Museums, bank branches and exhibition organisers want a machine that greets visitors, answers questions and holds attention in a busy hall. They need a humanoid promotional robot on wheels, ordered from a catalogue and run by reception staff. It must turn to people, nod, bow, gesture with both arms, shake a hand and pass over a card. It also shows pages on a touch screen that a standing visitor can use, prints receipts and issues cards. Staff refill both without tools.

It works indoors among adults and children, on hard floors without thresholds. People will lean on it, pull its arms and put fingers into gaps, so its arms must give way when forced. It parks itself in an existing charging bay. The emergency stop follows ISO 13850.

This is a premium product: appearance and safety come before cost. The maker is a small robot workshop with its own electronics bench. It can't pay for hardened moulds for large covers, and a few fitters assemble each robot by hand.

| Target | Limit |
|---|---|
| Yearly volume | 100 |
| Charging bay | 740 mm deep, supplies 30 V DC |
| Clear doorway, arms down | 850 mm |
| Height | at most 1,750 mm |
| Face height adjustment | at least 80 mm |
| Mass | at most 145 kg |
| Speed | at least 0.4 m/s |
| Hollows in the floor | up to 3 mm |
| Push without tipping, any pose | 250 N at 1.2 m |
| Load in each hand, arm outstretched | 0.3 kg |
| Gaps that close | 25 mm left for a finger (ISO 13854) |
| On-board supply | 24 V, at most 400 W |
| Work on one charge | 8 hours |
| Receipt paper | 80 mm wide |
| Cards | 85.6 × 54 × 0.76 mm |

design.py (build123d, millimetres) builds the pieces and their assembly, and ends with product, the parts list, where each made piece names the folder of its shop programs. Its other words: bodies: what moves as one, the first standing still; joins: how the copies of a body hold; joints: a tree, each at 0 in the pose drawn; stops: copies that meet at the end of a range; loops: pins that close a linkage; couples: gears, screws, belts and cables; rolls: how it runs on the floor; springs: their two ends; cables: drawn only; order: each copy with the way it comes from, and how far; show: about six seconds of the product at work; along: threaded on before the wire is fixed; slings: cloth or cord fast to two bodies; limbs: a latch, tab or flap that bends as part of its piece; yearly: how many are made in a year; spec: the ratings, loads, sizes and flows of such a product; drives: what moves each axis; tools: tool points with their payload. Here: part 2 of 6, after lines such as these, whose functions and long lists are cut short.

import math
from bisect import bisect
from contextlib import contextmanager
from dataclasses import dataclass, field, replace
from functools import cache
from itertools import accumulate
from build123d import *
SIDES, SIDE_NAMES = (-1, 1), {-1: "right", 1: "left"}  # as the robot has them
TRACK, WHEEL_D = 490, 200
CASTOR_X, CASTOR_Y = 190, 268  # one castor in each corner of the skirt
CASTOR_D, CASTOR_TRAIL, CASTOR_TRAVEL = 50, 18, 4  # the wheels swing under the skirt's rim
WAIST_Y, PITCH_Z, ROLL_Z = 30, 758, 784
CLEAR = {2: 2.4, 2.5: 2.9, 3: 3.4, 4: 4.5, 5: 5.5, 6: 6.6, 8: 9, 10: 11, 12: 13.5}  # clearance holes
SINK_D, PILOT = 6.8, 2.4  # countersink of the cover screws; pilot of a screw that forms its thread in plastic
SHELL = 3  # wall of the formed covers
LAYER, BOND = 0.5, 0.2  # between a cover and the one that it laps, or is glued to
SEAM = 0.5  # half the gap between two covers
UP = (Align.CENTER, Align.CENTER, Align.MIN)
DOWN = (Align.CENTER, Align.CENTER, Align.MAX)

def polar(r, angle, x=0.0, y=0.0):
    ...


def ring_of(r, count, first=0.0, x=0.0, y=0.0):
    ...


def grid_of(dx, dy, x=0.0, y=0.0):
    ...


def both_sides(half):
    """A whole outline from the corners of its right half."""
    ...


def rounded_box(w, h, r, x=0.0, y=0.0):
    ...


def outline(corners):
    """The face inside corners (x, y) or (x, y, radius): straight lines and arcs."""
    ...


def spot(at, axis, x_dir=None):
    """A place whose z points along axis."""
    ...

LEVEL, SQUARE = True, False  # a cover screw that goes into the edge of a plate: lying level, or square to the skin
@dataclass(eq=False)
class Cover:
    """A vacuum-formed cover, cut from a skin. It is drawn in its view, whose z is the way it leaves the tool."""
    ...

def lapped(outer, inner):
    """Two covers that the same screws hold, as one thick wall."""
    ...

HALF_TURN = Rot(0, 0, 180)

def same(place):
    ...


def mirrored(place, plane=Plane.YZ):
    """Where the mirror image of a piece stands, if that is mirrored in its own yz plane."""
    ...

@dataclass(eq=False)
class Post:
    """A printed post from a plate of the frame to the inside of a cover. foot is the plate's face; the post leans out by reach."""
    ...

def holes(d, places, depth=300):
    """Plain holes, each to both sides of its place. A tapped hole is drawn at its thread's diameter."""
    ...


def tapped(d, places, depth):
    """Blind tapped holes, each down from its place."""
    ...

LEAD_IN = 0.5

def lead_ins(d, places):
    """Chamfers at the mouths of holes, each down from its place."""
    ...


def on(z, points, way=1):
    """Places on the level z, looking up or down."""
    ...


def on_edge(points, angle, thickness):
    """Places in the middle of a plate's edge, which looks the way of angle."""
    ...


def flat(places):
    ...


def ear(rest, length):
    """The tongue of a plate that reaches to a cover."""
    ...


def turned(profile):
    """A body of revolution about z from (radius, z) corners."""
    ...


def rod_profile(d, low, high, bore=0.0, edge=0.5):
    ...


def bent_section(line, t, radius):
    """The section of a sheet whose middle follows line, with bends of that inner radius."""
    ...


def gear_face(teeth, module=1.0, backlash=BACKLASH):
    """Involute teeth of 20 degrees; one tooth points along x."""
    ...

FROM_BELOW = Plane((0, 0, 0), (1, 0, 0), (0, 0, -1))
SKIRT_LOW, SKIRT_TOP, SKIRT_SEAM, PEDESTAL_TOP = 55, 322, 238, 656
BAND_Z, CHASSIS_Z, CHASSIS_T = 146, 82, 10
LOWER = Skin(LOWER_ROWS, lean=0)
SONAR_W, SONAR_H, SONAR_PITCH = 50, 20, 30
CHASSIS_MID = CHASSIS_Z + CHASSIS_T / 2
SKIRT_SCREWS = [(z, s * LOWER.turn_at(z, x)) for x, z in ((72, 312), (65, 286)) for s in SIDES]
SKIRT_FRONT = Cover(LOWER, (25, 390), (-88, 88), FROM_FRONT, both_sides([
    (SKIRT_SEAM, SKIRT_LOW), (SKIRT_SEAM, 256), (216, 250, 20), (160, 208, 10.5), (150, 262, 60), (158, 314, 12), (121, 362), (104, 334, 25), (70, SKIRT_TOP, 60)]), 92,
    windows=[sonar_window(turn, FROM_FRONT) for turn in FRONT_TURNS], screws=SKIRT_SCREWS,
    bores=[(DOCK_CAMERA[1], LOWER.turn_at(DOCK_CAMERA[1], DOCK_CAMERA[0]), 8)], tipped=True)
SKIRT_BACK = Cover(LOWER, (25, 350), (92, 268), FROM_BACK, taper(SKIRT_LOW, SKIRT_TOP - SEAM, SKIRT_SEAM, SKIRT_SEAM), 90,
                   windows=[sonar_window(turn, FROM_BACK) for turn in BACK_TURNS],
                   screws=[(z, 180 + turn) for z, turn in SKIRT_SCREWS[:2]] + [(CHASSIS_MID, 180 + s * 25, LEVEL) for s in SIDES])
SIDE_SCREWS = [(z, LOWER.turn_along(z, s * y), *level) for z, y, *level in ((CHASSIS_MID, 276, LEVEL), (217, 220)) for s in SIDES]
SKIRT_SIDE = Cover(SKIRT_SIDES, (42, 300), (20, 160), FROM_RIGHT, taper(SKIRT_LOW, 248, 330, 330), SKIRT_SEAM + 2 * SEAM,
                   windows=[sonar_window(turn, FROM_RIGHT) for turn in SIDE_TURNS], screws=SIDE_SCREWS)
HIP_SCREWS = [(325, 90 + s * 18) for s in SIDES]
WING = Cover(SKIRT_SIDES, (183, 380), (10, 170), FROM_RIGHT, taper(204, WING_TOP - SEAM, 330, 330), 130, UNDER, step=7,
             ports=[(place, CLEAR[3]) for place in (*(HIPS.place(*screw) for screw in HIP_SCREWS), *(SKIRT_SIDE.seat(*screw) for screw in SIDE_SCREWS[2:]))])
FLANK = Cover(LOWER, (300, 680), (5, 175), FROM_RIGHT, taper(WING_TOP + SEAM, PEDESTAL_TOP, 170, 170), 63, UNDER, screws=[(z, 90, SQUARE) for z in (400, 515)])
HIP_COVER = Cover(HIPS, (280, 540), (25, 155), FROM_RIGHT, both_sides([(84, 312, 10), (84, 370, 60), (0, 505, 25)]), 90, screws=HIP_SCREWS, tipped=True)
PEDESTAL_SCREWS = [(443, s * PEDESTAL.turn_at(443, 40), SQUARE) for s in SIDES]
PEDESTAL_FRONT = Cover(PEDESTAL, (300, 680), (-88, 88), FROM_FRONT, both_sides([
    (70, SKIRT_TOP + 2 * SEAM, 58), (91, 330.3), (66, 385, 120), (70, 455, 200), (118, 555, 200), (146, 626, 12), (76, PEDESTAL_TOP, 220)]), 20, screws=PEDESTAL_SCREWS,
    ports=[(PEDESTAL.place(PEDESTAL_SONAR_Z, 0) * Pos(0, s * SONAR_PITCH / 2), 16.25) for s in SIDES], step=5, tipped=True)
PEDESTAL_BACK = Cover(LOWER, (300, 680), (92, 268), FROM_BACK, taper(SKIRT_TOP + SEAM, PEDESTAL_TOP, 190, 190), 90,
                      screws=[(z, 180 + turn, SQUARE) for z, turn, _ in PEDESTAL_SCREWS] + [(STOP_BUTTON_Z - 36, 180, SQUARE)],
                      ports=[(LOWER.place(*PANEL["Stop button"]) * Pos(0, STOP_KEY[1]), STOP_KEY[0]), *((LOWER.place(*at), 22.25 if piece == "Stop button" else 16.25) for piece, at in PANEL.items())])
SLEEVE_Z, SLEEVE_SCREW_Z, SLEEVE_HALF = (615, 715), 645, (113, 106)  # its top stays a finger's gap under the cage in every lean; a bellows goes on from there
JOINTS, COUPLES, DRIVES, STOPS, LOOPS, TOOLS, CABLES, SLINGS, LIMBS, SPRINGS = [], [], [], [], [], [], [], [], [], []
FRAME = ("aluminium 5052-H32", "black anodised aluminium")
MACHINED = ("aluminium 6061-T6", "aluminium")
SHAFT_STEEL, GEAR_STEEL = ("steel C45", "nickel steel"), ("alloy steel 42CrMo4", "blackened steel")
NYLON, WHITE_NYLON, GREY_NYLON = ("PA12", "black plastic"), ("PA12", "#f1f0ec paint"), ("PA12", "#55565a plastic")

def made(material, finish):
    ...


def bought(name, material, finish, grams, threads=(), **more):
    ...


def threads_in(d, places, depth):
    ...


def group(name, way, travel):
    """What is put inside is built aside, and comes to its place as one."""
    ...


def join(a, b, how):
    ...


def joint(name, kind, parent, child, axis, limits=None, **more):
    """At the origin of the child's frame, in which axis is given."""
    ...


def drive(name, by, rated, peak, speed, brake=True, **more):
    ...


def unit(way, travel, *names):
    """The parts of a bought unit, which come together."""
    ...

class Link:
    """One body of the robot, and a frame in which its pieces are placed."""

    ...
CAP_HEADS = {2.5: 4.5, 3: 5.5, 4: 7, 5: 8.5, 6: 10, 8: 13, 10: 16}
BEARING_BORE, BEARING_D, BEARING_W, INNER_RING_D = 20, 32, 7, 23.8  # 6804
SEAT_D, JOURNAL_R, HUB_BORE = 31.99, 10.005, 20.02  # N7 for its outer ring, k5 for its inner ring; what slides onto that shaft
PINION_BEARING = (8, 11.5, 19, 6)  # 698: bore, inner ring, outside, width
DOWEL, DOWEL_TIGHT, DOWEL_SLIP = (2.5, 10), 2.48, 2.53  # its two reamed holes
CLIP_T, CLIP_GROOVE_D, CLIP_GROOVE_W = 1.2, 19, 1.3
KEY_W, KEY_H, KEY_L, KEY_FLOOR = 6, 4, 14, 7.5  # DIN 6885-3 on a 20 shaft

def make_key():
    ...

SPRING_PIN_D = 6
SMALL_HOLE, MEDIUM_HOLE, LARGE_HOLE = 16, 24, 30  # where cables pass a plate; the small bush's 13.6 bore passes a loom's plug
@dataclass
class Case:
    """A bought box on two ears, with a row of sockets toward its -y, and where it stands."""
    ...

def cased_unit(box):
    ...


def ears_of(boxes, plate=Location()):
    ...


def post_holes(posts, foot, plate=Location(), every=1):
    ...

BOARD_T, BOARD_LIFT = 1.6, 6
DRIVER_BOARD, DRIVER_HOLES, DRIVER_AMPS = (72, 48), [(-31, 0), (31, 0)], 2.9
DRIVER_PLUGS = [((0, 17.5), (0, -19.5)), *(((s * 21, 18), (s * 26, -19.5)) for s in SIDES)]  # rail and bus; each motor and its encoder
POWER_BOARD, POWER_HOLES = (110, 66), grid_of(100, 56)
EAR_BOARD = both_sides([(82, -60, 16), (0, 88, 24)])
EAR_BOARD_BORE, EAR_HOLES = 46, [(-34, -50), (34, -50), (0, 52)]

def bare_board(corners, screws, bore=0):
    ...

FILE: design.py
@made("FR4", "green")
def make_driver_board():
    return bare_board(rounded_box(*DRIVER_BOARD, 3), DRIVER_HOLES)


@made("FR4", "green")
def make_power_board():
    return bare_board(rounded_box(*POWER_BOARD, 3), POWER_HOLES)


@made("FR4", "white")
def make_ear_light_board():
    return bare_board(EAR_BOARD, EAR_HOLES, EAR_BOARD_BORE)


def under(place, points):
    return flat(place * Pos(*p) for p in points)


def fit_board(link, piece, points, place):
    link.at(place).standoffs(3, BOARD_LIFT, on(0, points))
    name = link.put(piece, place * Pos(0, 0, BOARD_LIFT), 15)
    link.at(place).screws("Button", 3, 5, on(BOARD_LIFT + BOARD_T, points))
    return name


def fit_driver(link, place):
    """The bus and encoder cores leave their cables at the power plugs and cross the board to plugs of their own."""
    fit_board(link, "Driver board", DRIVER_HOLES, place)
    for power, signal in DRIVER_PLUGS:
        cable(2, link.at(place * Pos(0, 0, BOARD_LIFT + BOARD_T)), (*power, 12), (signal[0], -4, 13), (*signal, 7))


# ---------------------------------------------------------------- the geared joint that shoulders, elbows and neck share
PLATE = 8  # the plates that carry its bearings
WHEEL_TEETH, PINION_TEETH, GEAR_FACE, GEAR_W, GEAR_NOSE, GEAR_D = 72, 18, 10, 16, 2, 74  # module 1
RATIO, CENTRES = WHEEL_TEETH / PINION_TEETH, (WHEEL_TEETH + PINION_TEETH) / 2
PINION_FROM, PINION_TEETH_FROM, PINION_TO, PINION_HUB_D, PINION_SCREW_Z = 3, 10.5, 21.5, 15, 6.5  # from the motor's face
MOTOR_SHAFT_D, MOTOR_BOSS_D, MOTOR_SHAFT_PLAY = 8, 22, 0.02
MOTOR_KEY_W, MOTOR_KEY_L, MOTOR_KEY_TO, PINION_KEYWAY_TO = 2, 16, 4.8, 5  # DIN 6885 on an 8 shaft
CUP_D, CUP_SEAT_D, CUP_FLANGE, CUP_BEARING_Z, CUP_TO, CUP_RELIEF = 24.2, 25, (40, 4), 22, 29, GEAR_D + 2  # the housing round a shoulder's pinion
HOUSING_D, HOUSING_BORE, HOUSING_SPIGOT, HOUSING_SCREW_R = 46, 25, 2, 19.5
SPINDLE_D, SPINDLE_BORE, SPINDLE_MOUTH, SPINDLE_RELIEF, AXLE_BORE = 30, 13, 24, 19.6, 11
FLANGE_D, FLANGE_T, FLANGE_SCREWS, DOWEL_R = 55, 6, ring_of(21, 4, 45), 17
FLANGE_DOWELS, PLATE_DOWELS = ring_of(DOWEL_R, 2), ring_of(DOWEL_R, 2, 90)
WHEEL_FROM = HOUSING_SPIGOT + BEARING_W
WHEEL_TO = WHEEL_FROM + GEAR_W
BLOCK_W, BLOCK_T, BLOCK_REACH = 42, 40, 32
BLOCK_NOTCH = (18, SPINDLE_BORE)  # depth and width: a loom's plug turns in it into the spindle's mouth
HINGE_HALF, SHOULDER_DROP = BLOCK_T / 2 + 1, 58  # inner faces of a hinge's plates
HUB_R, LIP_D = 23, 28
AXLE_END = BEARING_W + GEAR_W + 5  # past the inner face of the motor's plate
GEAR_EFFICIENCY = 0.96
# The head of a cap screw in the plate stands in a groove of the wheel. It stops a spindle 93 degrees each way from the middle of its range, so that no hand can wind the loom up
STOP_SCREW, STOP_R, STOP_ANGLE = 6, 26, -90
STOP_AT, GROOVE_ARC, GROOVE_W, GROOVE_DEPTH, GROOVE_FILLET = polar(STOP_R, STOP_ANGLE), 184, CAP_HEADS[STOP_SCREW] + 1, 4, 0.5
TILT_STOP_ANGLE, TILT_ARC = 30, 38.4  # the same for the head's tilt, which it stops 20.3 degrees each way
TILT_STOP_AT = polar(STOP_R, TILT_STOP_ANGLE)
NIP_SCREWS, NIP_H, NIP_FOOT, NIP_GAP = [(62, s * 15) for s in SIDES], 15, 4, 1.3


@dataclass
class Spindle:
    """A hollow shaft, and the housing that spaces its two bearings."""
    size: str
    reach: float  # from the plate to the flange's face
    housing: float
    screws: list  # of the housing


LONG = Spindle("Long", 111, 80, ring_of(HOUSING_SCREW_R, 8, 22.5))  # bearings 82 apart bear 200 N on the outstretched hand, across the joint; along its turn the clutch gives way
SHORT = Spindle("Short", 38, 45, ring_of(HOUSING_SCREW_R, 4, 45))


@dataclass
class Motor:
    name: str
    screw: int
    screws: list  # about its shaft; x points away from the joint. None lies under the gear wheel's rim
    screw_length: int
    torque: float
    amps: float  # at that torque
    housed: bool = False  # its shaft runs on past the pinion into a second bearing


LARGE_MOTOR = Motor("Shoulder motor", 4, ring_of(16, 4, -90)[:3], 18, 6.5, 2.4, True)
SMALL_MOTOR = Motor("Twist motor", 3, ring_of(14.5, 4, -90)[:3], 14, 2.2, 1.2)
WORM_MOTOR = Motor("Worm motor", 4, [(x, s * 14) for x in (-8, 30) for s in SIDES], 14, 2.2, 1.6)
ENCODER = "multi-turn absolute RS-485 encoder"
# Every gear motor has a friction clutch at its output, behind gear head and brake, and its encoder reads behind the clutch. A shoulder gives way at 40 N m, which is 42 N down on the
# outstretched hand and leaves 100 MPa in the motor's shaft and 360 in the teeth; the other joints give way at 18 N m. Let go, the joint holds where it is.
LARGE_UNIT = f"planetary gear motor 42 mm, 24 V, 40 rpm, 6.5 N m, 2.4 A, with holding brake, 10 N m slip clutch, keyed shaft 8 f7 x 28 and {ENCODER} on that shaft"
SMALL_UNIT = f"planetary gear motor 36 mm, 24 V, 60 rpm, 2.2 N m, 1.2 A, with holding brake, 4.5 N m slip clutch, keyed shaft and {ENCODER} on that shaft"
WORM_UNIT = f"worm gear motor 58 x 40, 24 V, 60 rpm, 2.2 N m, 1.6 A, self-locking, with 4.5 N m slip clutch, keyed shaft and {ENCODER} on that shaft"


def motor_face(motor):
    with Locations((0, 0, 0)):
        Cylinder(MOTOR_BOSS_D / 2, 2.5, align=UP)
    holes(motor.screw, motor.screws, 16)
    holes(MOTOR_SHAFT_D + 0.2, [(0, 0)], 16.2)


def motor_threads(motor):
    return threads_in(motor.screw, on(0, motor.screws), 8)


def planetary_case(motor, d, gearbox, can_d, length):
    body = turned([(0, 0), (0, -length), (can_d / 2 - 2, -length), (can_d / 2 - 1, 20 - length), (can_d / 2, 20 - length), (can_d / 2, -gearbox), (d / 2, -gearbox), (d / 2, -0.5), (d / 2 - 0.5, 0)])
    with BuildPart() as case:
        add(body)
        motor_face(motor)
        with Locations((0, 0, -length)):
            Box(15, 5, 8, mode=Mode.SUBTRACT)  # eight-way socket
    return case.part


def motor_shaft(length=PINION_TO, d=MOTOR_SHAFT_D):
    with BuildPart() as shaft:
        with Locations((0, 0, -8)):
            Cylinder(d / 2, length + 8, align=UP)
        chamfer(shaft.edges().group_by(Axis.Z)[-1], 0.4)
        with BuildSketch(Plane.YZ), Locations((0, (PINION_FROM + PINION_TO) / 2)):
            SlotOverall(MOTOR_KEY_L, MOTOR_KEY_W, rotation=90)
        extrude(amount=MOTOR_KEY_TO)
    return shaft.part


@bought(LARGE_UNIT, "steel and zinc", "black paint", 780, motor_threads(LARGE_MOTOR))
def make_shoulder_motor():
    return planetary_case(LARGE_MOTOR, 42, 54, 36, 110)


@bought(LARGE_UNIT, "steel C45", "steel", 12)
def make_shoulder_motor_shaft():
    return motor_shaft(CUP_BEARING_Z + PINION_BEARING[3], MOTOR_SHAFT_D - MOTOR_SHAFT_PLAY)


@bought(SMALL_UNIT, "steel and zinc", "steel", 430, motor_threads(SMALL_MOTOR))
def make_twist_motor():
    return planetary_case(SMALL_MOTOR, 36, 44, 33, 90)


@bought(SMALL_UNIT, "steel C45", "steel", 12)
def make_twist_motor_shaft():
    return motor_shaft()


@bought(WORM_UNIT, "steel and zinc", "grey zinc steel", 380, motor_threads(WORM_MOTOR))
def make_worm_motor():
    with BuildPart() as case:
        with BuildSketch(), Locations((11, 0)):
            RectangleRounded(58, 40, 5)
        extrude(amount=-31)
        with Locations(spot((40, 0, -16), (1, 0, 0))):
            Cylinder(14.5, 57, align=UP)
        motor_face(WORM_MOTOR)
    return case.part


@bought(WORM_UNIT, "steel C45", "steel", 12)
def make_worm_motor_shaft():
    return motor_shaft()


def motor_holes(motor, angle, x=0.0, y=0.0):
    """In a plate: what the motor needs whose joint is at x, y."""
    place = Pos(x, y) * Rot(0, 0, angle) * Pos(CENTRES, 0)
    holes(CUP_SEAT_D if motor.housed else MOTOR_BOSS_D + 0.1, under(place, [(0, 0)]))
    holes(CLEAR[motor.screw], under(place, motor.screws))


def housing_holes(spindle, angle, x=0.0, y=0.0):
    """In a plate: what a spindle needs whose key points the way of angle in the middle of its range."""
    place = Pos(x, y) * Rot(0, 0, angle)
    holes(SEAT_D, [(x, y)])
    lead_ins(SEAT_D, on(PLATE, [(x, y)]))
    holes(CLEAR[3], under(place, spindle.screws))
    holes(STOP_SCREW, under(place, [STOP_AT]))


def bearing_seat(thickness=PLATE):
    """In a plate, about its origin: a seat from above, with a lip below."""
    holes(LIP_D, [(0, 0)])
    holes(SEAT_D, [(0, 0, thickness)], 2 * BEARING_W)
    lead_ins(SEAT_D, on(thickness, [(0, 0)]))


NOSE_D, TEETH_TO = 23, GEAR_NOSE + GEAR_FACE  # a nose bears on the inner ring only, and the keyway runs open through it
WHEEL_PROFILE = [(HUB_BORE / 2, LEAD_IN), (HUB_BORE / 2 + LEAD_IN, 0), (NOSE_D / 2, 0), (NOSE_D / 2, GEAR_NOSE), *rod_profile(GEAR_D, GEAR_NOSE, TEETH_TO)[1:-1],
                 (NOSE_D / 2, TEETH_TO), (NOSE_D / 2, GEAR_W), (HUB_BORE / 2 + LEAD_IN, GEAR_W), (HUB_BORE / 2, GEAR_W - LEAD_IN)]
KEYWAY_TO = 11.7
PINION_PROFILE = [(4, PINION_FROM + 0.4), (4.4, PINION_FROM), (PINION_HUB_D / 2, PINION_FROM), (PINION_HUB_D / 2, PINION_TEETH_FROM),
                  *rod_profile(PINION_TEETH + 2, PINION_TEETH_FROM, PINION_TO, MOTOR_SHAFT_D)[1:]]


def toothed(profile, teeth):
    blank, face = turned(profile), gear_face(teeth)
    with BuildPart() as gear:
        add(blank)
        extrude(face, 40, both=True, mode=Mode.INTERSECT)
    return gear.part


def grooved_wheel(level, depth, angle, arc, windows):
    """The groove of its stop screw goes in from the face at level, up or down by depth."""
    blank = toothed(WHEEL_PROFILE, WHEEL_TEETH)
    with BuildPart() as wheel:
        add(blank)
        with Locations((KEYWAY_TO / 2, 0)):
            Box(KEYWAY_TO, KEY_W, 60, mode=Mode.SUBTRACT)
        holes(13, windows)
        with BuildSketch(Plane.XY.offset(level)):
            with BuildLine(mode=Mode.PRIVATE):
                middle = CenterArc((0, 0), STOP_R, angle - arc / 2, arc)
            SlotArc(middle, GROOVE_W)
        extrude(amount=depth, mode=Mode.SUBTRACT)
        fillet(wheel.edges(Select.LAST).group_by(Axis.Z)[-1 if depth > 0 else 0], GROOVE_FILLET)
    return wheel.part


@made(*GEAR_STEEL)
def make_gear_wheel():
    return grooved_wheel(GEAR_NOSE, GROOVE_DEPTH, STOP_ANGLE, GROOVE_ARC, ring_of(24, 8, 45)[:3])


@made(*GEAR_STEEL)
def make_tilt_wheel():
    """It lies turned over on the head's axle, and so has its groove on the other face."""
    return grooved_wheel(TEETH_TO, -GROOVE_DEPTH, TILT_STOP_ANGLE, TILT_ARC, ring_of(24, 4, 120)[:3])


@made(*GEAR_STEEL)
def make_pinion():
    blank = toothed(PINION_PROFILE, PINION_TEETH)
    with BuildPart() as pinion:
        add(blank)
        with Locations((PINION_KEYWAY_TO / 2, 0)):
            Box(PINION_KEYWAY_TO, MOTOR_KEY_W, 60, mode=Mode.SUBTRACT)
        holes(4, [spot((0, PINION_HUB_D / 2, PINION_SCREW_Z), (0, 1, 0))], PINION_HUB_D)
    return pinion.part


CUP_BORE, CUP_FLANGE_TO = MOTOR_BOSS_D + 0.05, PLATE + CUP_FLANGE[1]
CUP_OUTSIDE = [(CUP_SEAT_D / 2 - 0.52, 0.5), (CUP_SEAT_D / 2 - 0.02, 1), (CUP_SEAT_D / 2 - 0.02, PLATE), (CUP_FLANGE[0] / 2, PLATE),
               (CUP_FLANGE[0] / 2, CUP_FLANGE_TO), (CUP_D / 2, CUP_FLANGE_TO), (CUP_D / 2, CUP_TO - 1), (CUP_D / 2 - 1, CUP_TO)]
CUP_INSIDE = [(CUP_BORE / 2 + 0.3, 0.5), (CUP_BORE / 2, 0.8), (CUP_BORE / 2, CUP_BEARING_Z), (PINION_BEARING[2] / 2 + 0.3, CUP_BEARING_Z), (PINION_BEARING[2] / 2 - 0.005, CUP_BEARING_Z + 0.3),
              (PINION_BEARING[2] / 2 - 0.005, CUP_BEARING_Z + PINION_BEARING[3]), (8, CUP_BEARING_Z + PINION_BEARING[3]), (8, CUP_TO)]


@made("aluminium 6061-T6", "black anodised aluminium")
def make_pinion_housing():
    """Centred in the plate, it centres the motor's boss and carries the far end of its shaft: of 770 N on the teeth, 260 are left to the gear head."""
    blank = turned(CUP_OUTSIDE + CUP_INSIDE[::-1])
    with BuildPart() as housing:
        add(blank)
        holes(CUP_RELIEF, [(-CENTRES, 0)], 2 * PINION_TO)
        holes(CLEAR[LARGE_MOTOR.screw], LARGE_MOTOR.screws)
    return housing.part


def housing_profile(spindle):
    """From the recess behind the far bearing, round the outside, to the recess behind the near one."""
    end, seat, spigot = -spindle.housing, BEARING_W - spindle.housing, BEARING_D / 2 - 0.02
    return [(HOUSING_BORE / 2, seat + 1), (LIP_D / 2, seat + 1), (LIP_D / 2, seat), (SEAT_D / 2, seat), (SEAT_D / 2, end + LEAD_IN), (SEAT_D / 2 + LEAD_IN, end),
            (HOUSING_D / 2 - 0.5, end), (HOUSING_D / 2, end + 0.5), (HOUSING_D / 2, 0), (spigot, 0), (spigot, HOUSING_SPIGOT - 0.4), (spigot - 0.4, HOUSING_SPIGOT),
            (LIP_D / 2, HOUSING_SPIGOT), (LIP_D / 2, HOUSING_SPIGOT - 1), (HOUSING_BORE / 2, HOUSING_SPIGOT - 1)]


def bearing_housing(spindle):
    blank = turned(housing_profile(spindle))
    with BuildPart() as housing:
        add(blank)
        tapped(3, on(0, spindle.screws), 9)
    return housing.part


@made(*MACHINED)
def make_long_bearing_housing():
    return bearing_housing(LONG)


@made(*MACHINED)
def make_short_bearing_housing():
    return bearing_housing(SHORT)


def clip_groove(z, way):
    """Corners of a circlip's groove that begins at z, going up the shaft."""
    low, high = sorted((z, z + way * CLIP_GROOVE_W))
    return [(JOURNAL_R, low), (CLIP_GROOVE_D / 2, low), (CLIP_GROOVE_D / 2, high), (JOURNAL_R, high)]


def spindle_relief(spindle):
    """Between its two journals the shaft passes freely through a bearing."""
    far = BEARING_W - spindle.housing
    return [(JOURNAL_R, far + 1), (SPINDLE_RELIEF / 2, far + 2), (SPINDLE_RELIEF / 2, HOUSING_SPIGOT - 2), (JOURNAL_R, HOUSING_SPIGOT - 1)]


def spindle_profile(spindle):
    """The bore opens toward the flange, so that the cable bends over no edge."""
    end, reach, r, bore = -spindle.housing - 5, spindle.reach, FLANGE_D / 2, SPINDLE_BORE / 2
    return [(bore, end + 0.87), (bore + 0.5, end), (9.3, end), (JOURNAL_R, end + 0.7), *clip_groove(-spindle.housing, -1), *spindle_relief(spindle), (JOURNAL_R, WHEEL_TO), (SPINDLE_D / 2, WHEEL_TO),
            (SPINDLE_D / 2, reach - FLANGE_T), (r, reach - FLANGE_T), (r, reach - 0.5), (r - 0.5, reach), (SPINDLE_MOUTH / 2, reach), (bore, reach - 7)]


def key_place(z):
    return spot((KEY_FLOOR, 0, z + GEAR_W / 2), (1, 0, 0), (0, 0, 1))


def keyseat(z):
    key = make_key()
    with Locations(key_place(z)):
        add(key, mode=Mode.SUBTRACT)


def spindle_shaft(spindle):
    blank = turned(spindle_profile(spindle))
    with BuildPart() as shaft:
        add(blank)
        keyseat(WHEEL_FROM)
        holes(CLEAR[5], FLANGE_SCREWS)
        holes(DOWEL_SLIP, FLANGE_DOWELS)
    return shaft.part


@made(*SHAFT_STEEL)
def make_long_spindle():
    return spindle_shaft(LONG)


@made(*SHAFT_STEEL)
def make_short_spindle():
    return spindle_shaft(SHORT)


def collar(z):
    """Corners of a collar as thick as a shim ring, from z up."""
    return [(JOURNAL_R, z), (INNER_RING_D / 2, z), (INNER_RING_D / 2, z + 1), (JOURNAL_R, z + 1)]


def axle_profile(drop, tail, bore=0.0):
    """It goes into its block up to the collar, which brings the pin's holes level."""
    groove, end = drop + AXLE_END - 5, drop + AXLE_END
    return [(bore / 2, -tail), (9.3, -tail), (JOURNAL_R, 0.7 - tail), *collar(-HINGE_HALF), *clip_groove(groove, 1), (JOURNAL_R, end - 0.7), (9.3, end), (bore / 2, end)]


SHOULDER_AXLE, ELBOW_AXLE = axle_profile(SHOULDER_DROP, HINGE_HALF + PLATE, AXLE_BORE), axle_profile(HINGE_HALF, HINGE_HALF + AXLE_END)
CROSS_PIN, CAP_SCREWS = spot((0, 0, 0), (0, 1, 0)), [(0, 0), (-6, 0)]  # two screws keep an elbow cap from turning


@made(*SHAFT_STEEL)
def make_shoulder_axle():
    blank = turned(SHOULDER_AXLE)
    with BuildPart() as axle:
        add(blank)
        keyseat(SHOULDER_DROP + BEARING_W)
        holes(SPRING_PIN_D, [CROSS_PIN])
    return axle.part


@made(*SHAFT_STEEL)
def make_elbow_axle():
    blank = turned(ELBOW_AXLE)
    with BuildPart() as axle:
        add(blank)
        keyseat(HINGE_HALF + BEARING_W)
        holes(SPRING_PIN_D, [CROSS_PIN])
        tapped(3, [p for s in SIDES for p in on(s * (HINGE_HALF + AXLE_END), CAP_SCREWS, s)], 10)
    return axle.part


SLEEVE_PROFILE = rod_profile(INNER_RING_D, 0, SHOULDER_DROP - BLOCK_T / 2, 20.1, 0.3)


@made(MACHINED[0], FRAME[1])
def make_axle_sleeve():
    return turned(SLEEVE_PROFILE)


BLOCK_OUTLINE = [(x, y, r) for y, x, r in both_sides([(BLOCK_NOTCH[1] / 2, BLOCK_NOTCH[0] - BLOCK_REACH, BLOCK_NOTCH[1] / 2), (BLOCK_NOTCH[1] / 2, -BLOCK_REACH, 0), (BLOCK_W / 2, -BLOCK_REACH, 0),
                                                      (BLOCK_W / 2, BLOCK_W / 2, BLOCK_W / 2)])]
BLOCK_FACE = spot((-BLOCK_REACH, 0, 0), (-1, 0, 0), (0, 1, 0))


@made("aluminium 6061-T6", "dark grey anodised aluminium")
def make_hinge_block():
    """Its axle is z; the notch takes the cable out of the spindle."""
    with BuildPart() as block:
        with BuildSketch():
            add(outline(BLOCK_OUTLINE))
        extrude(amount=BLOCK_T / 2, both=True)
        holes(HUB_BORE, [(0, 0)])
        lead_ins(HUB_BORE, on(-BLOCK_T / 2, [(0, 0)], -1))
        holes(SPRING_PIN_D, [CROSS_PIN])
        lead_ins(SPRING_PIN_D, [CROSS_PIN * Pos(0, 0, BLOCK_W / 2)])
        tapped(5, [BLOCK_FACE * Pos(*p) for p in FLANGE_SCREWS], 13)
        holes(DOWEL_TIGHT, [BLOCK_FACE * Pos(*p) for p in FLANGE_DOWELS], DOWEL[1] + 2)
    return block.part


def fit_dowels(link, piece, places):
    for dowel in link.put_all("Dowel", [place * Pos(0, 0, -DOWEL[1] / 2) for place in places], 8):
        join(dowel, piece, "press")


def fit_block(link):
    fit_dowels(link, link.put("Hinge block"), [BLOCK_FACE * Pos(*p) for p in FLANGE_DOWELS])


def fit_motor(link, name, motor, angle, wheel):
    """On the plate whose motor side is z = 0 of link's frame; wheel is the link of the gear wheel. Gives the motor, its shaft, its pinion and the shaft's link."""
    seat = link.at(Rot(0, 0, angle) * Pos(CENTRES, 0))
    tooth = Plane(seat.frame.inverse() * wheel.frame).x_dir
    rotor = Link(f"{name} rotor", seat.frame * Rot(0, 0, 180 + 180 / PINION_TEETH - RATIO * math.degrees(math.atan2(tooth.Y, tooth.X))))
    with group(f"{name} motor", link.way(0, 0, -1), CUP_TO + 2):
        parts = unit(link.way(0, 0, 1), 10, seat.add(motor.name), rotor.add(motor.name + " shaft"))
        pinion = rotor.put("Pinion", travel=CUP_TO)
        rotor.screws("Set", 4, 4, [spot((0, MOTOR_SHAFT_D / 2 + 4, PINION_SCREW_Z), (0, 1, 0))])
    if motor.housed:
        with group(f"{name} pinion housing", link.way(0, 0, 1), CUP_TO + 2):
            housing, bearing = seat.put("Pinion housing"), Pos(0, 0, CUP_BEARING_Z)
            outer, inner = unit(link.way(0, 0, -1), CUP_TO, seat.add("Pinion bearing outer ring", bearing), rotor.add("Pinion bearing inner ring", bearing))
        join(outer, housing, "press")
        join(inner, parts[1], "glue")  # it slides on, with a medium retaining compound: the gear head bears no pressing
    seat.screws("Button", motor.screw, motor.screw_length, on(CUP_FLANGE_TO if motor.housed else PLATE, motor.screws))
    return parts, pinion, link, rotor, motor


def geared_joint(name, parent, child, axis, limits, fitted, wheel, speed):
    """A motor on the child walks round the wheel; one on the parent turns it."""
    parts, pinion, carrier, rotor, motor = fitted
    joint(name, "hinge", parent, child, axis, limits)
    joint(rotor.name, "hinge", carrier, rotor, (0, 0, 1))
    sense = round(Vector(child.way(*axis)).dot(Vector(rotor.way(0, 0, 1)))) * (1 if carrier.name == child.name else -1)
    COUPLES.append({"follows": rotor.name, "drive": name, "ratio": sense * RATIO, "between": [pinion, wheel]})
    rated = round(motor.torque * RATIO * GEAR_EFFICIENCY, 1)
    peak = round(rated * min(DRIVER_AMPS / motor.amps, 2), 1)  # the board limits each motor's current to this
    drive(name, parts, rated, peak, speed)  # a worm motor has no brake and holds by its worm


def fit_bearing(outer, inner, seat, z, way):
    """A bearing from z to z + 7 in outer's frame, pressed into seat from the side way. Gives its inner ring."""
    rings = unit(outer.way(0, 0, way), 12, outer.add("Bearing outer ring", Pos(0, 0, z)), Link(inner.name, outer.frame).add("Bearing inner ring", Pos(0, 0, z)))
    join(rings[0], seat, "press")
    return rings[1]


def fit_housing(link, turning, spindle, plate):
    """The housing on the plate at z = 0, the stop screw, and the near bearing. Gives housing and bearing."""
    housing = link.put(f"{spindle.size} bearing housing", way=(0, 0, -1), travel=10)
    link.screws("Button", 3, 16, on(PLATE, spindle.screws))
    link.screws("Cap", STOP_SCREW, PLATE, on(PLATE, [STOP_AT]))
    return housing, fit_bearing(link, turning, plate, HOUSING_SPIGOT, 1)


def close_housing(link, turning, spindle, shaft, housing, near):
    """On the bench press, a tube through the open housing has pushed the near bearing home by its inner ring. A stepped tool now pushes the far one by both rings."""
    pressed_on([near, fit_bearing(link, turning, housing, -spindle.housing, -1)], shaft)
    fit_circlip(turning, shaft, -spindle.housing, -1)


def fit_wheel(link, z, way, travel=30, gear="Gear wheel"):
    """Key and gear wheel on a shaft, from z up. A spindle takes the wheel from below with its short nose down, an axle from above and turned over: both bring the teeth close to the plate."""
    link.put("Key", key_place(z), 8)
    return link.put(gear, Pos(0, 0, z + GEAR_W * (way > 0)) * OUTWARD[-way], travel, (0, 0, way))


def fit_circlip(link, shaft, z, way):
    join(link.put("Circlip", Pos(0, 0, z + min(way, 0) * CLIP_T), 8, (0, 0, way)), shaft, "snap")


def fit_spindle(link, spindle, screw_length, cover=None):
    """The spindle's flange on the dowels of what it turns, a cover under the flange, and the wheel."""
    shaft = link.put(f"{spindle.size} spindle", way=(0, 0, -1), travel=10)
    link.screws("Cap", 5, screw_length, on(spindle.reach - FLANGE_T, FLANGE_SCREWS, -1))
    if cover:
        join(link.put(cover, Pos(0, 0, spindle.reach - FLANGE_T), spindle.reach + spindle.housing + 10, (0, 0, -1)), shaft, "glue")
    return shaft, fit_wheel(link, WHEEL_FROM, -1, spindle.housing + WHEEL_TO + 10)


def fit_axle(link, piece):
    """Axle and pin in the hinge block at link's frame. A drift through the chamfered hole turns the axle into line."""
    axle = link.put(piece, travel=115, way=(0, 0, -1))
    join(link.put("Spring pin", CROSS_PIN, 45), axle, "press")
    return axle


def pressed_on(rings, shaft):
    for ring in rings:
        join(ring, shaft, "press")


OUTWARD = {1: Location(), -1: Rot(180, 0, 0)}  # the two sides of a hinge
HINGE_PLATE_PLACE = Pos(0, 0, HINGE_HALF + PLATE) * Rot(180, 0, 0)


def hinge_plate(length):
    """Begins a plate of the elbow's or the head's hinge; both sides take the same."""
    extrude(outline([(-HUB_R, -HUB_R, HUB_R), (length, -HUB_R, 4), (length, HUB_R, 4), (-HUB_R, HUB_R, HUB_R)]), PLATE)
    bearing_seat()
    motor_holes(WORM_MOTOR, 0)


def fit_hinge(name, fixed, moving, piece, gear="Gear wheel", stops=()):
    """The axle in its block, both plates, the worm motor, the wheel and its guard. Gives the motor and the wheel."""
    axle = fit_axle(fixed, "Elbow axle")
    fixed.put("Shim ring", Pos(0, 0, BLOCK_T / 2), AXLE_END + 5)
    for s, side in OUTWARD.items():
        with group(f"{name} plate {'A' if s > 0 else 'B'}", moving.at(side).way(0, 0, 1), AXLE_END + 40):
            plate = moving.at(side).put(piece, HINGE_PLATE_PLACE)
            pressed_on([fit_bearing(moving.at(side), fixed, plate, HINGE_HALF, -1)], axle)
            if s > 0:
                motor = fit_motor(moving.at(Pos(0, 0, HINGE_HALF)), name, WORM_MOTOR, 0, fixed)
                moving.at(HINGE_PLATE_PLACE).screws("Cap", STOP_SCREW, PLATE, on(0, stops, -1))
    wheel = fit_wheel(fixed, HINGE_HALF + BEARING_W, 1, gear=gear)
    fit_circlip(fixed, axle, HINGE_HALF + AXLE_END - 5, 1)
    nip = moving.at(Pos(0, 0, HINGE_HALF + PLATE))
    nip.put("Nip guard", travel=25)
    nip.screws("Button", 3, 10, on(NIP_FOOT, NIP_SCREWS))
    return motor, wheel

# ---------------------------------------------------------------- base
CHASSIS_TOP, DECK_Z, DECK_T = CHASSIS_Z + CHASSIS_T, 280, 10
DECK_TOP = DECK_Z + DECK_T
ON_CHASSIS, ON_DECK, UNDER_DECK = Plane.XY.offset(CHASSIS_TOP), Plane.XY.offset(DECK_TOP), FROM_BELOW.offset(-DECK_Z)
WHEEL_W, AXLE_D, AXLE_FLAT, CLAMP_X = 50, 16, 6.5, 194
CLAMP, CLAMP_SCREWS = (36, 64, 30), grid_of(18, 36)
BATTERY, BATTERY_X, TERMINALS = (167, 350, 178), 83.5, [(62, s * 150) for s in SIDES]
STRAP_Y, STRAP_W, STRAP_T, STRAP_FOOT, STRAP_GAP, FOAM_T = 90, 30, 2, 30, 4, 6  # foam in the gap grips batteries that are 2 over or under size
STRAP_X, STRAP_Z = BATTERY_X + BATTERY[0] / 2 + STRAP_GAP, BATTERY[2] + STRAP_GAP
PILLARS, DECK_PILLAR = grid_of(64, 376), (20, DECK_Z - CHASSIS_TOP, 8)  # diameter, length, thread
COLUMN_D, COLUMNS, COLUMN_TOP, COLUMN_SPIGOT = 25, [(s * 70, 58) for s in SIDES], 690, (20, 4)
BUSH, BUSH_FLANGE, BUSH_SCREWS = (40, 59), (62, 8), ring_of(25.5, 4, 45)
COLUMN_SCREWS = [p for column in COLUMNS for p in under(Pos(*column), BUSH_SCREWS)]
CASTORS, CASTOR_PLATE, CASTOR_SCREWS = grid_of(2 * CASTOR_X, 2 * CASTOR_Y), (60, 60, 2.5), grid_of(46, 46)
CASTOR_PAD = (66, 66, 10)  # of the chassis, round a castor's screws
LIDAR_PLACE, LIDAR_SCREWS = Pos(118, -292), [(s * 18, 0) for s in SIDES]
CHASSIS_WINDOW, CHASSIS_WINDOWS = (116, 130, 20), grid_of(2 * BATTERY_X, 180)  # the batteries close them
CHASSIS_CABLE_HOLES = [(s * 67, -305) for s in SIDES]  # leads of the lidar and the dock contacts
POWER_PLACE = Pos(140, -262, CHASSIS_TOP)
MAIN_FUSE = Case((56, 38, 30), Pos(-34, -229, CHASSIS_TOP), sockets=0, studs=((-16, 0), (16, -9), (16, 9)))  # battery; 80 A to the guard; 20 A to the charger
BATTERY_GUARD = Case((70, 44, 30), Pos(0, -290, CHASSIS_TOP) * HALF_TURN, sockets=2, studs=((-23, 0), (23, 0)))
CONTACTOR = Case((46, 44, 52), Pos(48, -226, CHASSIS_TOP), sockets=1, studs=((-12, 0), (12, 0)))
SAFETY_RELAY = Case((56, 36, 24), Pos(244, -134, CHASSIS_TOP), sockets=6)
WHEEL_CONTROLLER = Case((110, 64, 34), Pos(-140, -256, CHASSIS_TOP) * HALF_TURN, 9, 6)
CHARGER = Case((190, 76, 50), Pos(0, 274, CHASSIS_TOP), 14, 4)
DOCK = Case((70, 40, 36), Pos(-105, -250, CHASSIS_Z) * Rot(0, 180, 0), sockets=1)
BASE_UNITS = {"Wheel controller": WHEEL_CONTROLLER, "Charger": CHARGER, "Drive contactor": CONTACTOR, "Safety relay": SAFETY_RELAY, "Main fuse": MAIN_FUSE,
              "Battery guard": BATTERY_GUARD, "Dock contacts": DOCK}
DECK_DRIVERS = [Pos(s * 50, -40) for s in SIDES]
DECK_CABLE_HOLES = [(0, s * 183) for s in SIDES]
LIFT_FOOT_Z, CLEVIS, CLEVIS_GAP, CLEVIS_FLOOR, CLEVIS_SCREWS = 318, (48, 30, 40), 17, 10, [(s * 16, WAIST_Y) for s in SIDES]


def around(place):
    """A place, and its three images in the robot's two middle planes."""
    return [place, mirrored(place) * HALF_TURN, HALF_TURN * place, HALF_TURN * mirrored(place) * HALF_TURN]


BASE_POSTS = {
    "Skirt top post": (SKIRT_TOP_POST := Post(SKIRT_FRONT, SKIRT_SCREWS[1], ON_DECK), around(SKIRT_TOP_POST.place)),
    "Skirt front post": (SKIRT_FRONT_POST := Post(SKIRT_FRONT, SKIRT_SCREWS[3], UNDER_DECK, 32, 15), around(SKIRT_FRONT_POST.place)[:2]),
    "Skirt side post": (SKIRT_SIDE_POST := Post(lapped(SKIRT_SIDE, WING), SIDE_SCREWS[2], ON_CHASSIS, 12), around(SKIRT_SIDE_POST.place)),
    "Hip post": (HIP_POST := Post(lapped(HIP_COVER, WING), HIP_SCREWS[0], ON_DECK), around(HIP_POST.place))}
COLLAR_Z, COLLAR_T, COLLAR_GAP, COLLAR_SCREW_X = 643, 3, 4, 121.5  # the plate that closes the pedestal round the waist's sleeve
COLLAR = (272, 296, 108)  # width, depth and corner radius
EDGE_W, EDGE_H = 10, PEDESTAL_TOP + 8 - COLLAR_Z - COLLAR_T  # the safety edge lies inside the covers' rims
COLLAR_LUG, LUG_PILOTS, EDGE_LEAD = (60, 7), [(s * 22, -126) for s in SIDES], (55, -141)


@dataclass
class Upright:
    """A plate on edge on the deck, in the plane of the cover screws that go into its edge. Its x points outward, its y is the height."""
    cover: Cover
    screws: list
    thickness: float
    corners: list
    feet: tuple
    paired: bool = True  # it has a mirror image, and both carry the collar

    @property
    def places(self):
        seats = [Plane(flip(self.cover.seat(*self.screws[0][:2], LEVEL))) for flip in (same, mirrored)[:1 + self.paired]]
        return [spot(Vector(p.origin.X, p.origin.Y) - p.z_dir * p.origin.dot(p.z_dir), p.z_dir.cross(Vector(0, 0, 1)), p.z_dir) * Pos(0, 0, -self.thickness / 2) for p in seats]

    def on_plan(self, *xs):
        return [p for place in self.places for p in flat(place * Pos(x, 0, self.thickness / 2) for x in xs)]


CORNER_UPRIGHT = [(100, DECK_TOP), (150, DECK_TOP), (150, 305, 10), (121, 372, 40), (116, 450, 60), (131, 540, 40), (142, COLLAR_Z), (114, COLLAR_Z), (114, 534, 20), (100, 500, 20)]
UPRIGHTS = {"Flank upright": Upright(FLANK, FLANK.screws, 8, [(72, DECK_TOP), (128, DECK_TOP), (128, 310, 10), (110, 385, 40), (112, 470, 40), (125, 536, 20), (136, 600, 20), (134, COLLAR_Z),
                                                              (116.5, COLLAR_Z), (116.5, 534, 10), (88, 492, 20)], (80, 120)),
            "Front upright": Upright(PEDESTAL_FRONT, PEDESTAL_SCREWS[1:], 8, CORNER_UPRIGHT, (108, 142)),
            "Back upright": Upright(PEDESTAL_BACK, PEDESTAL_BACK.screws[:1], 8, CORNER_UPRIGHT, (108, 142)),
            "Stop upright": Upright(PEDESTAL_BACK, PEDESTAL_BACK.screws[2:], 10, [(97, DECK_TOP), (150, DECK_TOP), (150, 305, 10), (122, 370, 40), (117, 450, 60), (128, 548, 20), (138, 566, 4),
                                    (138, 586, 4), (109, 586, 4), (109, 534, 20), (97, 502, 20)], (105, 142), False)}  # with the collar's lug above, it takes the blow on the stop button
COLLAR_SCREWS = [p for upright in UPRIGHTS.values() if upright.paired for p in upright.on_plan(COLLAR_SCREW_X)]


def upright_plate(upright):
    cover, t = upright.cover, upright.thickness
    rests = [upright.places[0].inverse() * cover.rest(*screw, (4.5, t / 2)) for screw in upright.screws]
    with BuildPart() as plate:
        with BuildSketch():
            add(outline(upright.corners))
            add([ear(rest, 15) for rest in rests])
        extrude(amount=t)
        tapped(3, rests, 9)
        tapped(5, on_edge([(x, DECK_TOP) for x in upright.feet], -90, t), 12)
        if upright.paired:
            tapped(3, on_edge([(COLLAR_SCREW_X, COLLAR_Z)], 90, t), 9)
    return plate.part


@made(*FRAME)
def make_flank_upright():
    return upright_plate(UPRIGHTS["Flank upright"])


@made(*FRAME)
def make_front_upright():
    return upright_plate(UPRIGHTS["Front upright"])


@made(*FRAME)
def make_back_upright():
    return upright_plate(UPRIGHTS["Back upright"])


@made(*FRAME)
def make_stop_upright():
    return upright_plate(UPRIGHTS["Stop upright"])


@made(*FRAME)
def make_pedestal_collar():
    """One half; the other is the same, turned over."""
    with BuildPart() as collar_half:
        with BuildSketch():
            RectangleRounded(*COLLAR)
            RectangleRounded(*(2 * (half + COLLAR_GAP) for half in SLEEVE_HALF), 55, mode=Mode.SUBTRACT)
            split(bisect_by=Plane.YZ.offset(SEAM))
        extrude(amount=COLLAR_T)
        holes(CLEAR[3], [p for p in COLLAR_SCREWS + LUG_PILOTS + under(HALF_TURN, LUG_PILOTS) if p[0] > 0])
        holes(7, [EDGE_LEAD])
    return collar_half.part


@made(*NYLON)
def make_collar_lug():
    """Bonded behind the top of the pedestal's front, and of its back; it is screwed under both halves of the collar."""
    behind = LOWER.wall((620, 660), (-25, 25), -SHELL - BOND, 30)
    with BuildPart() as lug:
        with Locations((0, LUG_PILOTS[0][1] + 6, COLLAR_Z)):
            Box(COLLAR_LUG[0], 60, COLLAR_LUG[1], align=(Align.CENTER, Align.MAX, Align.MAX))
        add(behind, mode=Mode.INTERSECT)
        with Locations((0, LUG_PILOTS[0][1] + 6, COLLAR_Z)):
            Box(COLLAR_LUG[0], 15, COLLAR_LUG[1], align=(Align.CENTER, Align.MAX, Align.MAX))
        holes(PILOT, on(COLLAR_Z, LUG_PILOTS))
    return lug.part


@bought("self-adhesive four-wire safety edge 10 x 18, switches at 10 N and 2 mm, 6 mm overtravel, without end resistor, bent to shape", "rubber", "black rubber", 60)
def make_safety_edge():
    w, d, r = COLLAR
    with BuildPart() as edge:
        with BuildSketch():
            RectangleRounded(w, d, r)
            RectangleRounded(w - 2 * EDGE_W, d - 2 * EDGE_W, r - EDGE_W, mode=Mode.SUBTRACT)
        extrude(amount=EDGE_H)
        chamfer(edge.edges().group_by(Axis.Z)[-1], 3)
        split(bisect_by=Plane.YZ.offset(2 * SEAM))
    return edge.part


@made(*FRAME)
def make_chassis_plate():
    half = (4.5, CHASSIS_T / 2)
    rests = [Pos(0, 0, -CHASSIS_Z) * p for p in [*around(SKIRT_SIDE.rest(*SKIRT_SIDE.screws[0], half)), *(SKIRT_BACK.rest(*s, half) for s in SKIRT_BACK.screws[2:])]]
    bumpers = [Pos(0, 0, -CHASSIS_Z) * SKIRT_FRONT.rest(CHASSIS_MID, s * 20, LEVEL, half) * Pos(0, 0, -1) for s in SIDES]  # they back the skirt against a kick
    with BuildPart() as plate:
        with BuildSketch():
            RectangleRounded(590, 676, 215)
            add([ear(rest, 30) for rest in rests + bumpers])
            with Locations(CASTORS):
                RectangleRounded(*CASTOR_PAD)
            with Locations([(s * TRACK / 2, 0) for s in SIDES]):
                RectangleRounded(WHEEL_W + 12, WHEEL_D + 12, 8, mode=Mode.SUBTRACT)
            with Locations(CHASSIS_WINDOWS):
                RectangleRounded(*CHASSIS_WINDOW, mode=Mode.SUBTRACT)
        extrude(amount=CHASSIS_T)
        holes(6, [p for castor in CASTORS for p in under(Pos(*castor), CASTOR_SCREWS)])
        holes(MEDIUM_HOLE, CHASSIS_CABLE_HOLES)
        holes(CLEAR[8], PILLARS)
        holes(8, [p for s in SIDES for p in under(Pos(s * CLAMP_X, 0), CLAMP_SCREWS)])
        holes(6, grid_of(2 * STRAP_X + STRAP_FOOT + 6, 2 * STRAP_Y))
        holes(4, ears_of(BASE_UNITS.values()))
        post_holes(BASE_POSTS, ON_CHASSIS)
        holes(3, under(POWER_PLACE, POWER_HOLES))
        holes(CLEAR[3], under(LIDAR_PLACE, LIDAR_SCREWS))
        tapped(3, rests, 9)
    return plate.part


HUB_UNIT = "brushless hub motor 200 x 50, 24 V, 150 W, 17 N m, with Hall sensors and holding brake"


@bought(HUB_UNIT, "steel and copper", "steel", 1900)
def make_hub_motor_stator():
    """About its axle, which points inward along -z."""
    reach = TRACK / 2 - CLAMP_X + CLAMP[0] / 2
    body = turned([(0, -reach), (AXLE_D / 2, -reach), (AXLE_D / 2, -14), (20, -14), (20, -4), (48, -4), (48, -14), (69, -14), (69, 14), (48, 14), (48, 4), (AXLE_D / 2, 4), (AXLE_D / 2, 19), (0, 19)])
    with BuildPart() as stator:
        add(body)
        with Locations((0, AXLE_FLAT + 2, -reach)):
            Box(AXLE_D, 4, CLAMP[0], align=UP, mode=Mode.SUBTRACT)
    return stator.part


@bought(HUB_UNIT, "aluminium and magnets", "aluminium", 1300)
def make_hub_motor_rotor():
    bore = AXLE_D / 2 + 0.05
    return turned([(bore, -23), (20, -23), (30, -20), (78, -20), (78, 20), (30, 20), (20, 23), (0, 23), (0, 19.1), (bore, 19.1), (bore, 14.1), (20, 14.1), (20, 16), (70, 16), (70, -16), (20, -16), (20, -14.1), (bore, -14.1)])


@bought(HUB_UNIT, "rubber", "black rubber", 600)
def make_hub_motor_tyre():
    r, half = WHEEL_D / 2, WHEEL_W / 2
    return turned([(78, -half), (r - 9, -half), (r - 2.5, 4 - half), (r, 11 - half), (r, half - 11), (r - 2.5, half - 4), (r - 9, half), (78, half)])


CLAMP_GAP = 1  # the clamp stands off the chassis, so that it bears on the axle's flat
CLAMP_SLOT = AXLE_D / 2 + AXLE_FLAT - CLAMP_GAP


@made("mild steel S235", "zinc steel")
def make_axle_clamp():
    with BuildPart() as clamp:
        Box(*CLAMP, align=UP)
        Box(CLAMP[0], AXLE_D + 0.1, CLAMP_SLOT, align=UP, mode=Mode.SUBTRACT)
        holes(CLEAR[8], CLAMP_SCREWS)
    return clamp.part


CASTOR_UNIT = "sprung swivel castor, top plate 60 x 60, 50 x 25 polyurethane, 100 kg, 4 mm travel on a die spring of 89 N/mm, 32 mm free"
CASTOR_ARM, CASTOR_AXLE_Z = 50, CASTOR_D / 2 - CHASSIS_Z  # the arm lies level, from its pivot in the fork back to the axle
CASTOR_PIVOT, CASTOR_STOP, CASTOR_AXLE = ((0, CASTOR_TRAIL - CASTOR_ARM + run, CASTOR_AXLE_Z) for run in (0, 18, CASTOR_ARM))
CASTOR_SWING = round(math.degrees(math.asin(CASTOR_TRAVEL / CASTOR_ARM)), 1)
CASTOR_CROWN_Z, CASTOR_PIN_D, CASTOR_HALF = -12, 6, 17.6  # the crown's underside; pivot and stop pin; half the width over the fork's legs
CASTOR_SPRING = (16, 8, 28)  # outside, bore and fitted length
CASTOR_SPRING_SEAT = (0, -15, CASTOR_CROWN_Z - CASTOR_SPRING[2])


@bought(CASTOR_UNIT, "zinc steel", "black paint", 110)
def make_castor_plate():
    race = turned([(0, 0), (0, -14), (6.5, -14), (6.5, -12.1), (5, -12.1), (5, -4), (23, -4), (23, 0)])
    with BuildPart() as plate:
        with BuildSketch():
            RectangleRounded(*CASTOR_PLATE[:2], 6)
        extrude(amount=-CASTOR_PLATE[2])
        add(race)
        holes(CLEAR[6], CASTOR_SCREWS)
    return plate.part


@bought(CASTOR_UNIT, "zinc steel", "black paint", 140)
def make_castor_fork():
    """The slots in its legs end the arm's swing both ways."""
    (_, pivot, z), stop = CASTOR_PIVOT, CASTOR_STOP[1]
    lift = (stop - pivot) * CASTOR_TRAVEL / CASTOR_ARM
    with BuildPart() as fork:
        with Locations((0, 0, CASTOR_CROWN_Z)):
            Cylinder(24, 7.9, align=UP)
        with BuildSketch(Plane.YZ.offset(CASTOR_HALF - 2.5), Plane.YZ.offset(-CASTOR_HALF)):
            add(outline([(-16, -10), (-16, -32), (pivot - 7, z + 5, 7), (pivot - 7, z - 7, 7), (stop + 7, z - 7, 7), (16, -10)]))
            with Locations((stop, z + lift / 2)):
                SlotOverall(CASTOR_PIN_D + lift, CASTOR_PIN_D + 0.2, rotation=90, mode=Mode.SUBTRACT)
        extrude(amount=2.5)
        with Locations(spot(CASTOR_PIVOT, (1, 0, 0))):
            Cylinder(CASTOR_PIN_D / 2, 2 * CASTOR_HALF)
        with Locations((0, CASTOR_SPRING_SEAT[1], CASTOR_CROWN_Z)):
            Cylinder(CASTOR_SPRING[1] / 2 - 0.3, 3, align=DOWN)
        holes(10.2, [(0, 0)], 30)
    return fork.part


@bought(CASTOR_UNIT, "zinc steel", "black paint", 60)
def make_castor_arm():
    (_, pivot, z), (_, y, seat), half = CASTOR_PIVOT, CASTOR_SPRING_SEAT, CASTOR_HALF - 2.6
    with BuildPart() as arm:
        with BuildSketch(Plane.YZ.offset(half - 2), Plane.YZ.offset(-half)):
            add(outline([(pivot - 6, z - 6, 6), (CASTOR_TRAIL + 7, z - 6, 6), (CASTOR_TRAIL + 7, z + 6, 6), (y + 8, seat), (y - 8, seat), (pivot - 6, z + 3, 6)]))
        extrude(amount=2)
        with Locations(CASTOR_SPRING_SEAT):
            Box(2 * half, CASTOR_SPRING[0], 3, align=DOWN)
            Cylinder(CASTOR_SPRING[1] / 2 - 0.3, 3, align=UP)
        with Locations(spot(CASTOR_AXLE, (1, 0, 0))):
            Cylinder(4, 2 * half)
        with Locations(spot(CASTOR_STOP, (1, 0, 0))):
            Cylinder(CASTOR_PIN_D / 2, 2 * CASTOR_HALF)
        holes(CASTOR_PIN_D + 0.1, [spot(CASTOR_PIVOT, (1, 0, 0))])
    return arm.part


@bought(CASTOR_UNIT, "spring steel", "blackened spring steel", 20)
def make_castor_spring():
    d, bore, length = CASTOR_SPRING
    return turned([(bore / 2, 0), (d / 2, 0), (d / 2, length), (bore / 2, length)])


@bought(CASTOR_UNIT, "polyurethane", "dark grey plastic", 45)
def make_castor_wheel():
    r = CASTOR_D / 2
    return turned([(4.05, -12.8), (9, -12.8), (9, -8), (r - 7, -8), (r - 7, -12.5), (r - 3, -12.5), (r, -9), (r, 9), (r - 3, 12.5), (r - 7, 12.5), (r - 7, 8), (9, 8), (9, 12.8), (4.05, 12.8)])


@bought("sealed AGM battery 12 V 65 Ah, 350 x 167 x 178", "lead and ABS", "dark grey plastic", 20500)
def make_battery():
    with BuildPart() as battery:
        Box(*BATTERY, align=UP)
        fillet(battery.edges().filter_by(Axis.Y), 4)
        with Locations([(x, y, BATTERY[2]) for x, y in TERMINALS]):
            Box(50, 56, 36, mode=Mode.SUBTRACT)
        with Locations([(x - 6, y, BATTERY[2] - 18) for x, y in TERMINALS]):
            Cylinder(8, 7, align=UP)
    return battery.part


STRAP_LINE = both_sides([(STRAP_X + STRAP_FOOT, STRAP_T / 2), (STRAP_X + STRAP_T / 2, STRAP_T / 2), (STRAP_X + STRAP_T / 2, STRAP_Z + STRAP_T / 2)])[::-1]
STRAP_SCREWS = [(s * (STRAP_X + STRAP_FOOT / 2 + 3), 0) for s in SIDES]


def bent_strip(line, t, width):
    with BuildPart() as strip:
        with BuildSketch(Plane.XZ):
            add(bent_section(line, t, t))
        extrude(amount=width / 2, both=True)
    return strip.part


@made("galvanised steel DX51D", "zinc steel")
def make_battery_strap():
    blank = bent_strip(STRAP_LINE, STRAP_T, STRAP_W)
    with BuildPart() as strap:
        add(blank)
        holes(CLEAR[6], STRAP_SCREWS)
    return strap.part


@bought("self-adhesive EPDM foam tape 30 x 6", "foam", "black rubber", 15)
def make_battery_pad():
    """It lines the strap, and is drawn as thick as it is before the batteries squeeze it."""
    with BuildPart() as pad:
        with BuildSketch(Plane.XZ):
            for less, mode in ((0, Mode.ADD), (FOAM_T, Mode.SUBTRACT)):
                add(outline(both_sides([(STRAP_X - less, STRAP_Z - 40), (STRAP_X - less, STRAP_Z - less, STRAP_T)])), mode=mode)
        extrude(amount=STRAP_W / 2, both=True)
    return pad.part


@bought("EPDM foam sleeve 20 x 30 x 30", "foam", "black rubber", 3)
def make_battery_buffer():
    """On a deck pillar, against the end of a battery."""
    return turned(rod_profile(DECK_PILLAR[0] + 10, 0, STRAP_W, DECK_PILLAR[0] + 0.1, 2))


def pillar(d, length, screw):
    blank = turned(rod_profile(d, 0, length))
    with BuildPart() as post:
        add(blank)
        tapped(screw, on(0, [(0, 0)], -1) + on(length, [(0, 0)]), 2.5 * screw)
    return post.part


@made(*MACHINED)
def make_deck_pillar():
    return pillar(*DECK_PILLAR)


@made(*FRAME)
def make_deck_plate():
    with BuildPart() as deck:
        with BuildSketch():
            add(outline(both_sides([(74, -203, 14), (105, -150, 30), (105, -95, 20), (140, -70, 15), (140, 70, 15), (105, 95, 20), (105, 150, 30), (74, 203, 14)])))
        extrude(amount=DECK_T)
        holes(LARGE_HOLE, DECK_CABLE_HOLES)
        holes(5, COLUMN_SCREWS)
        holes(CLEAR[5], [p for upright in UPRIGHTS.values() for p in upright.on_plan(*upright.feet)])
        holes(CLEAR[8], PILLARS)
        holes(CLEAR[10], COLUMNS)
        holes(COLUMN_SPIGOT[0], on(DECK_T, COLUMNS), 2 * COLUMN_SPIGOT[1] + 1)
        holes(CLEAR[6], CLEVIS_SCREWS)
        post_holes(BASE_POSTS, ON_DECK)
        post_holes(BASE_POSTS, UNDER_DECK)
        holes(3, [p for place in DECK_DRIVERS for p in under(place, DRIVER_HOLES)])
    return deck.part


COLUMN_THREAD = (10, 22)
COLUMN_PROFILE = [(0, -COLUMN_SPIGOT[1]), (COLUMN_SPIGOT[0] / 2 - 0.52, -COLUMN_SPIGOT[1]), (COLUMN_SPIGOT[0] / 2 - 0.02, 0.5 - COLUMN_SPIGOT[1]), (COLUMN_SPIGOT[0] / 2 - 0.02, 0),
                  (COLUMN_D / 2, 0), (COLUMN_D / 2, COLUMN_TOP - DECK_TOP - 1), (COLUMN_D / 2 - 1, COLUMN_TOP - DECK_TOP), (0, COLUMN_TOP - DECK_TOP)]


@made("hardened shaft steel", "ground steel")
def make_lift_column():
    blank = turned(COLUMN_PROFILE)
    with BuildPart() as column:
        add(blank)
        tapped(COLUMN_THREAD[0], on(-COLUMN_SPIGOT[1], [(0, 0)], -1), COLUMN_THREAD[1])
    return column.part


FOOT_BORE, FOOT_H = COLUMN_D - 0.06, 28
FOOT_PROFILE = [(FOOT_BORE / 2, 0), (BUSH_FLANGE[0] / 2, 0), (BUSH_FLANGE[0] / 2, BUSH_FLANGE[1]), (BUSH[0] / 2, BUSH_FLANGE[1]), (BUSH[0] / 2, FOOT_H - 0.5), (BUSH[0] / 2 - 0.5, FOOT_H),
                (FOOT_BORE / 2 + 0.7, FOOT_H), (FOOT_BORE / 2, FOOT_H - 0.7)]


@made(*MACHINED)
def make_column_foot():
    """Pressed on the column, it leads the bending of the upper body into the deck."""
    blank = turned(FOOT_PROFILE)
    with BuildPart() as foot:
        add(blank)
        holes(CLEAR[5], BUSH_SCREWS)
    return foot.part


@made(*MACHINED)
def make_lift_clevis():
    pin = spot((0, 0, LIFT_FOOT_Z - DECK_TOP), (1, 0, 0))
    with BuildPart() as clevis:
        Box(*CLEVIS, align=UP)
        with Locations((0, 0, CLEVIS_FLOOR)):
            Box(CLEVIS_GAP, CLEVIS[1], CLEVIS[2], align=UP, mode=Mode.SUBTRACT)
        holes(10, [pin])
        holes(10.2, [pin * Pos(0, 0, CLEVIS[0] / 2)], CLEVIS[0])
        tapped(6, on(0, [(x, 0) for x, _ in CLEVIS_SCREWS], -1), 12)
    return clevis.part


@bought("dual hub motor controller 24 V, 2 x 15 A, RS-485, with enable input and separate brake release input", "aluminium", "aluminium", 420)
def make_wheel_controller():
    return cased_unit(WHEEL_CONTROLLER)


@bought("DC charge controller for 24 V AGM, 10 A, two 30 V inputs with blocking diodes, 15 A output fuse, fused 3 A battery outlet", "aluminium", "black anodised aluminium", 1300)
def make_charger():
    return cased_unit(CHARGER)


@bought("covered two-way fuse holder with one input stud, with mini-ANL fuses 80 A and 20 A, 32 V", "plastic and copper", "black plastic", 75)
def make_main_fuse():
    return cased_unit(MAIN_FUSE)


@bought("battery protector 24 V 100 A, cuts off under 22 V, with remote switch input", "plastic and copper", "dark grey plastic", 200)
def make_battery_guard():
    return cased_unit(BATTERY_GUARD)


@bought("DC contactor 24 V coil, 100 A, with mirror contact", "plastic and copper", "black plastic", 240)
def make_drive_contactor():
    return cased_unit(CONTACTOR)


@bought("safety relay 24 V with two-channel stop input, 8.2 kohm edge input, monitored reset and feedback, two timed safety outputs and a signal contact", "plastic and copper", "yellow plastic", 110)
def make_safety_relay():
    return cased_unit(SAFETY_RELAY)


@bought("sprung two-pole dock contact block 30 V 15 A", "plastic and copper", "black plastic", 160)
def make_dock_contacts():
    return cased_unit(DOCK)


@bought("scanning lidar 5 V, 12 m, USB", "plastic", "black plastic", 190, threads_in(3, on(0, LIDAR_SCREWS), 8))
def make_lidar():
    body = turned([(0, 0), (0, -41), (24, -41), (26, -24), (28, -24), (28, 0)])
    with BuildPart() as lidar:
        add(body)
        holes(3, LIDAR_SCREWS, 16)
    return lidar.part


SONAR_DEPTH, SONAR_D = 17, 16
SONAR_UNIT = "ultrasonic and infrared obstacle sensor with indicator, 12 V, RS-485"


@bought(SONAR_UNIT, "plastic", "black plastic", 24)
def make_obstacle_sensor():
    with BuildPart() as sensor:
        with BuildSketch():
            SlotOverall(SONAR_W, SONAR_H)
        extrude(amount=-SONAR_DEPTH)
        with BuildSketch(), Locations([(s * SONAR_PITCH / 2, 0) for s in SIDES]):
            Circle(SONAR_D / 2)
            Circle(SONAR_D / 2 - 2, mode=Mode.SUBTRACT)
        extrude(amount=-1.5, mode=Mode.SUBTRACT)
        holes(4, [(0, 0)], 2)
    return sensor.part


@bought("ultrasonic obstacle sensor with two 16 mm transducers, 12 V, RS-485", "plastic", "black plastic", 20)
def make_pedestal_sensor():
    with BuildPart() as sensor:
        with Locations([(0, s * SONAR_PITCH / 2) for s in SIDES]):
            Cylinder(SONAR_D / 2, 8, align=DOWN)
        with Locations((0, 0, -8)):
            Box(SONAR_H, SONAR_W, 8, align=DOWN)
    return sensor.part
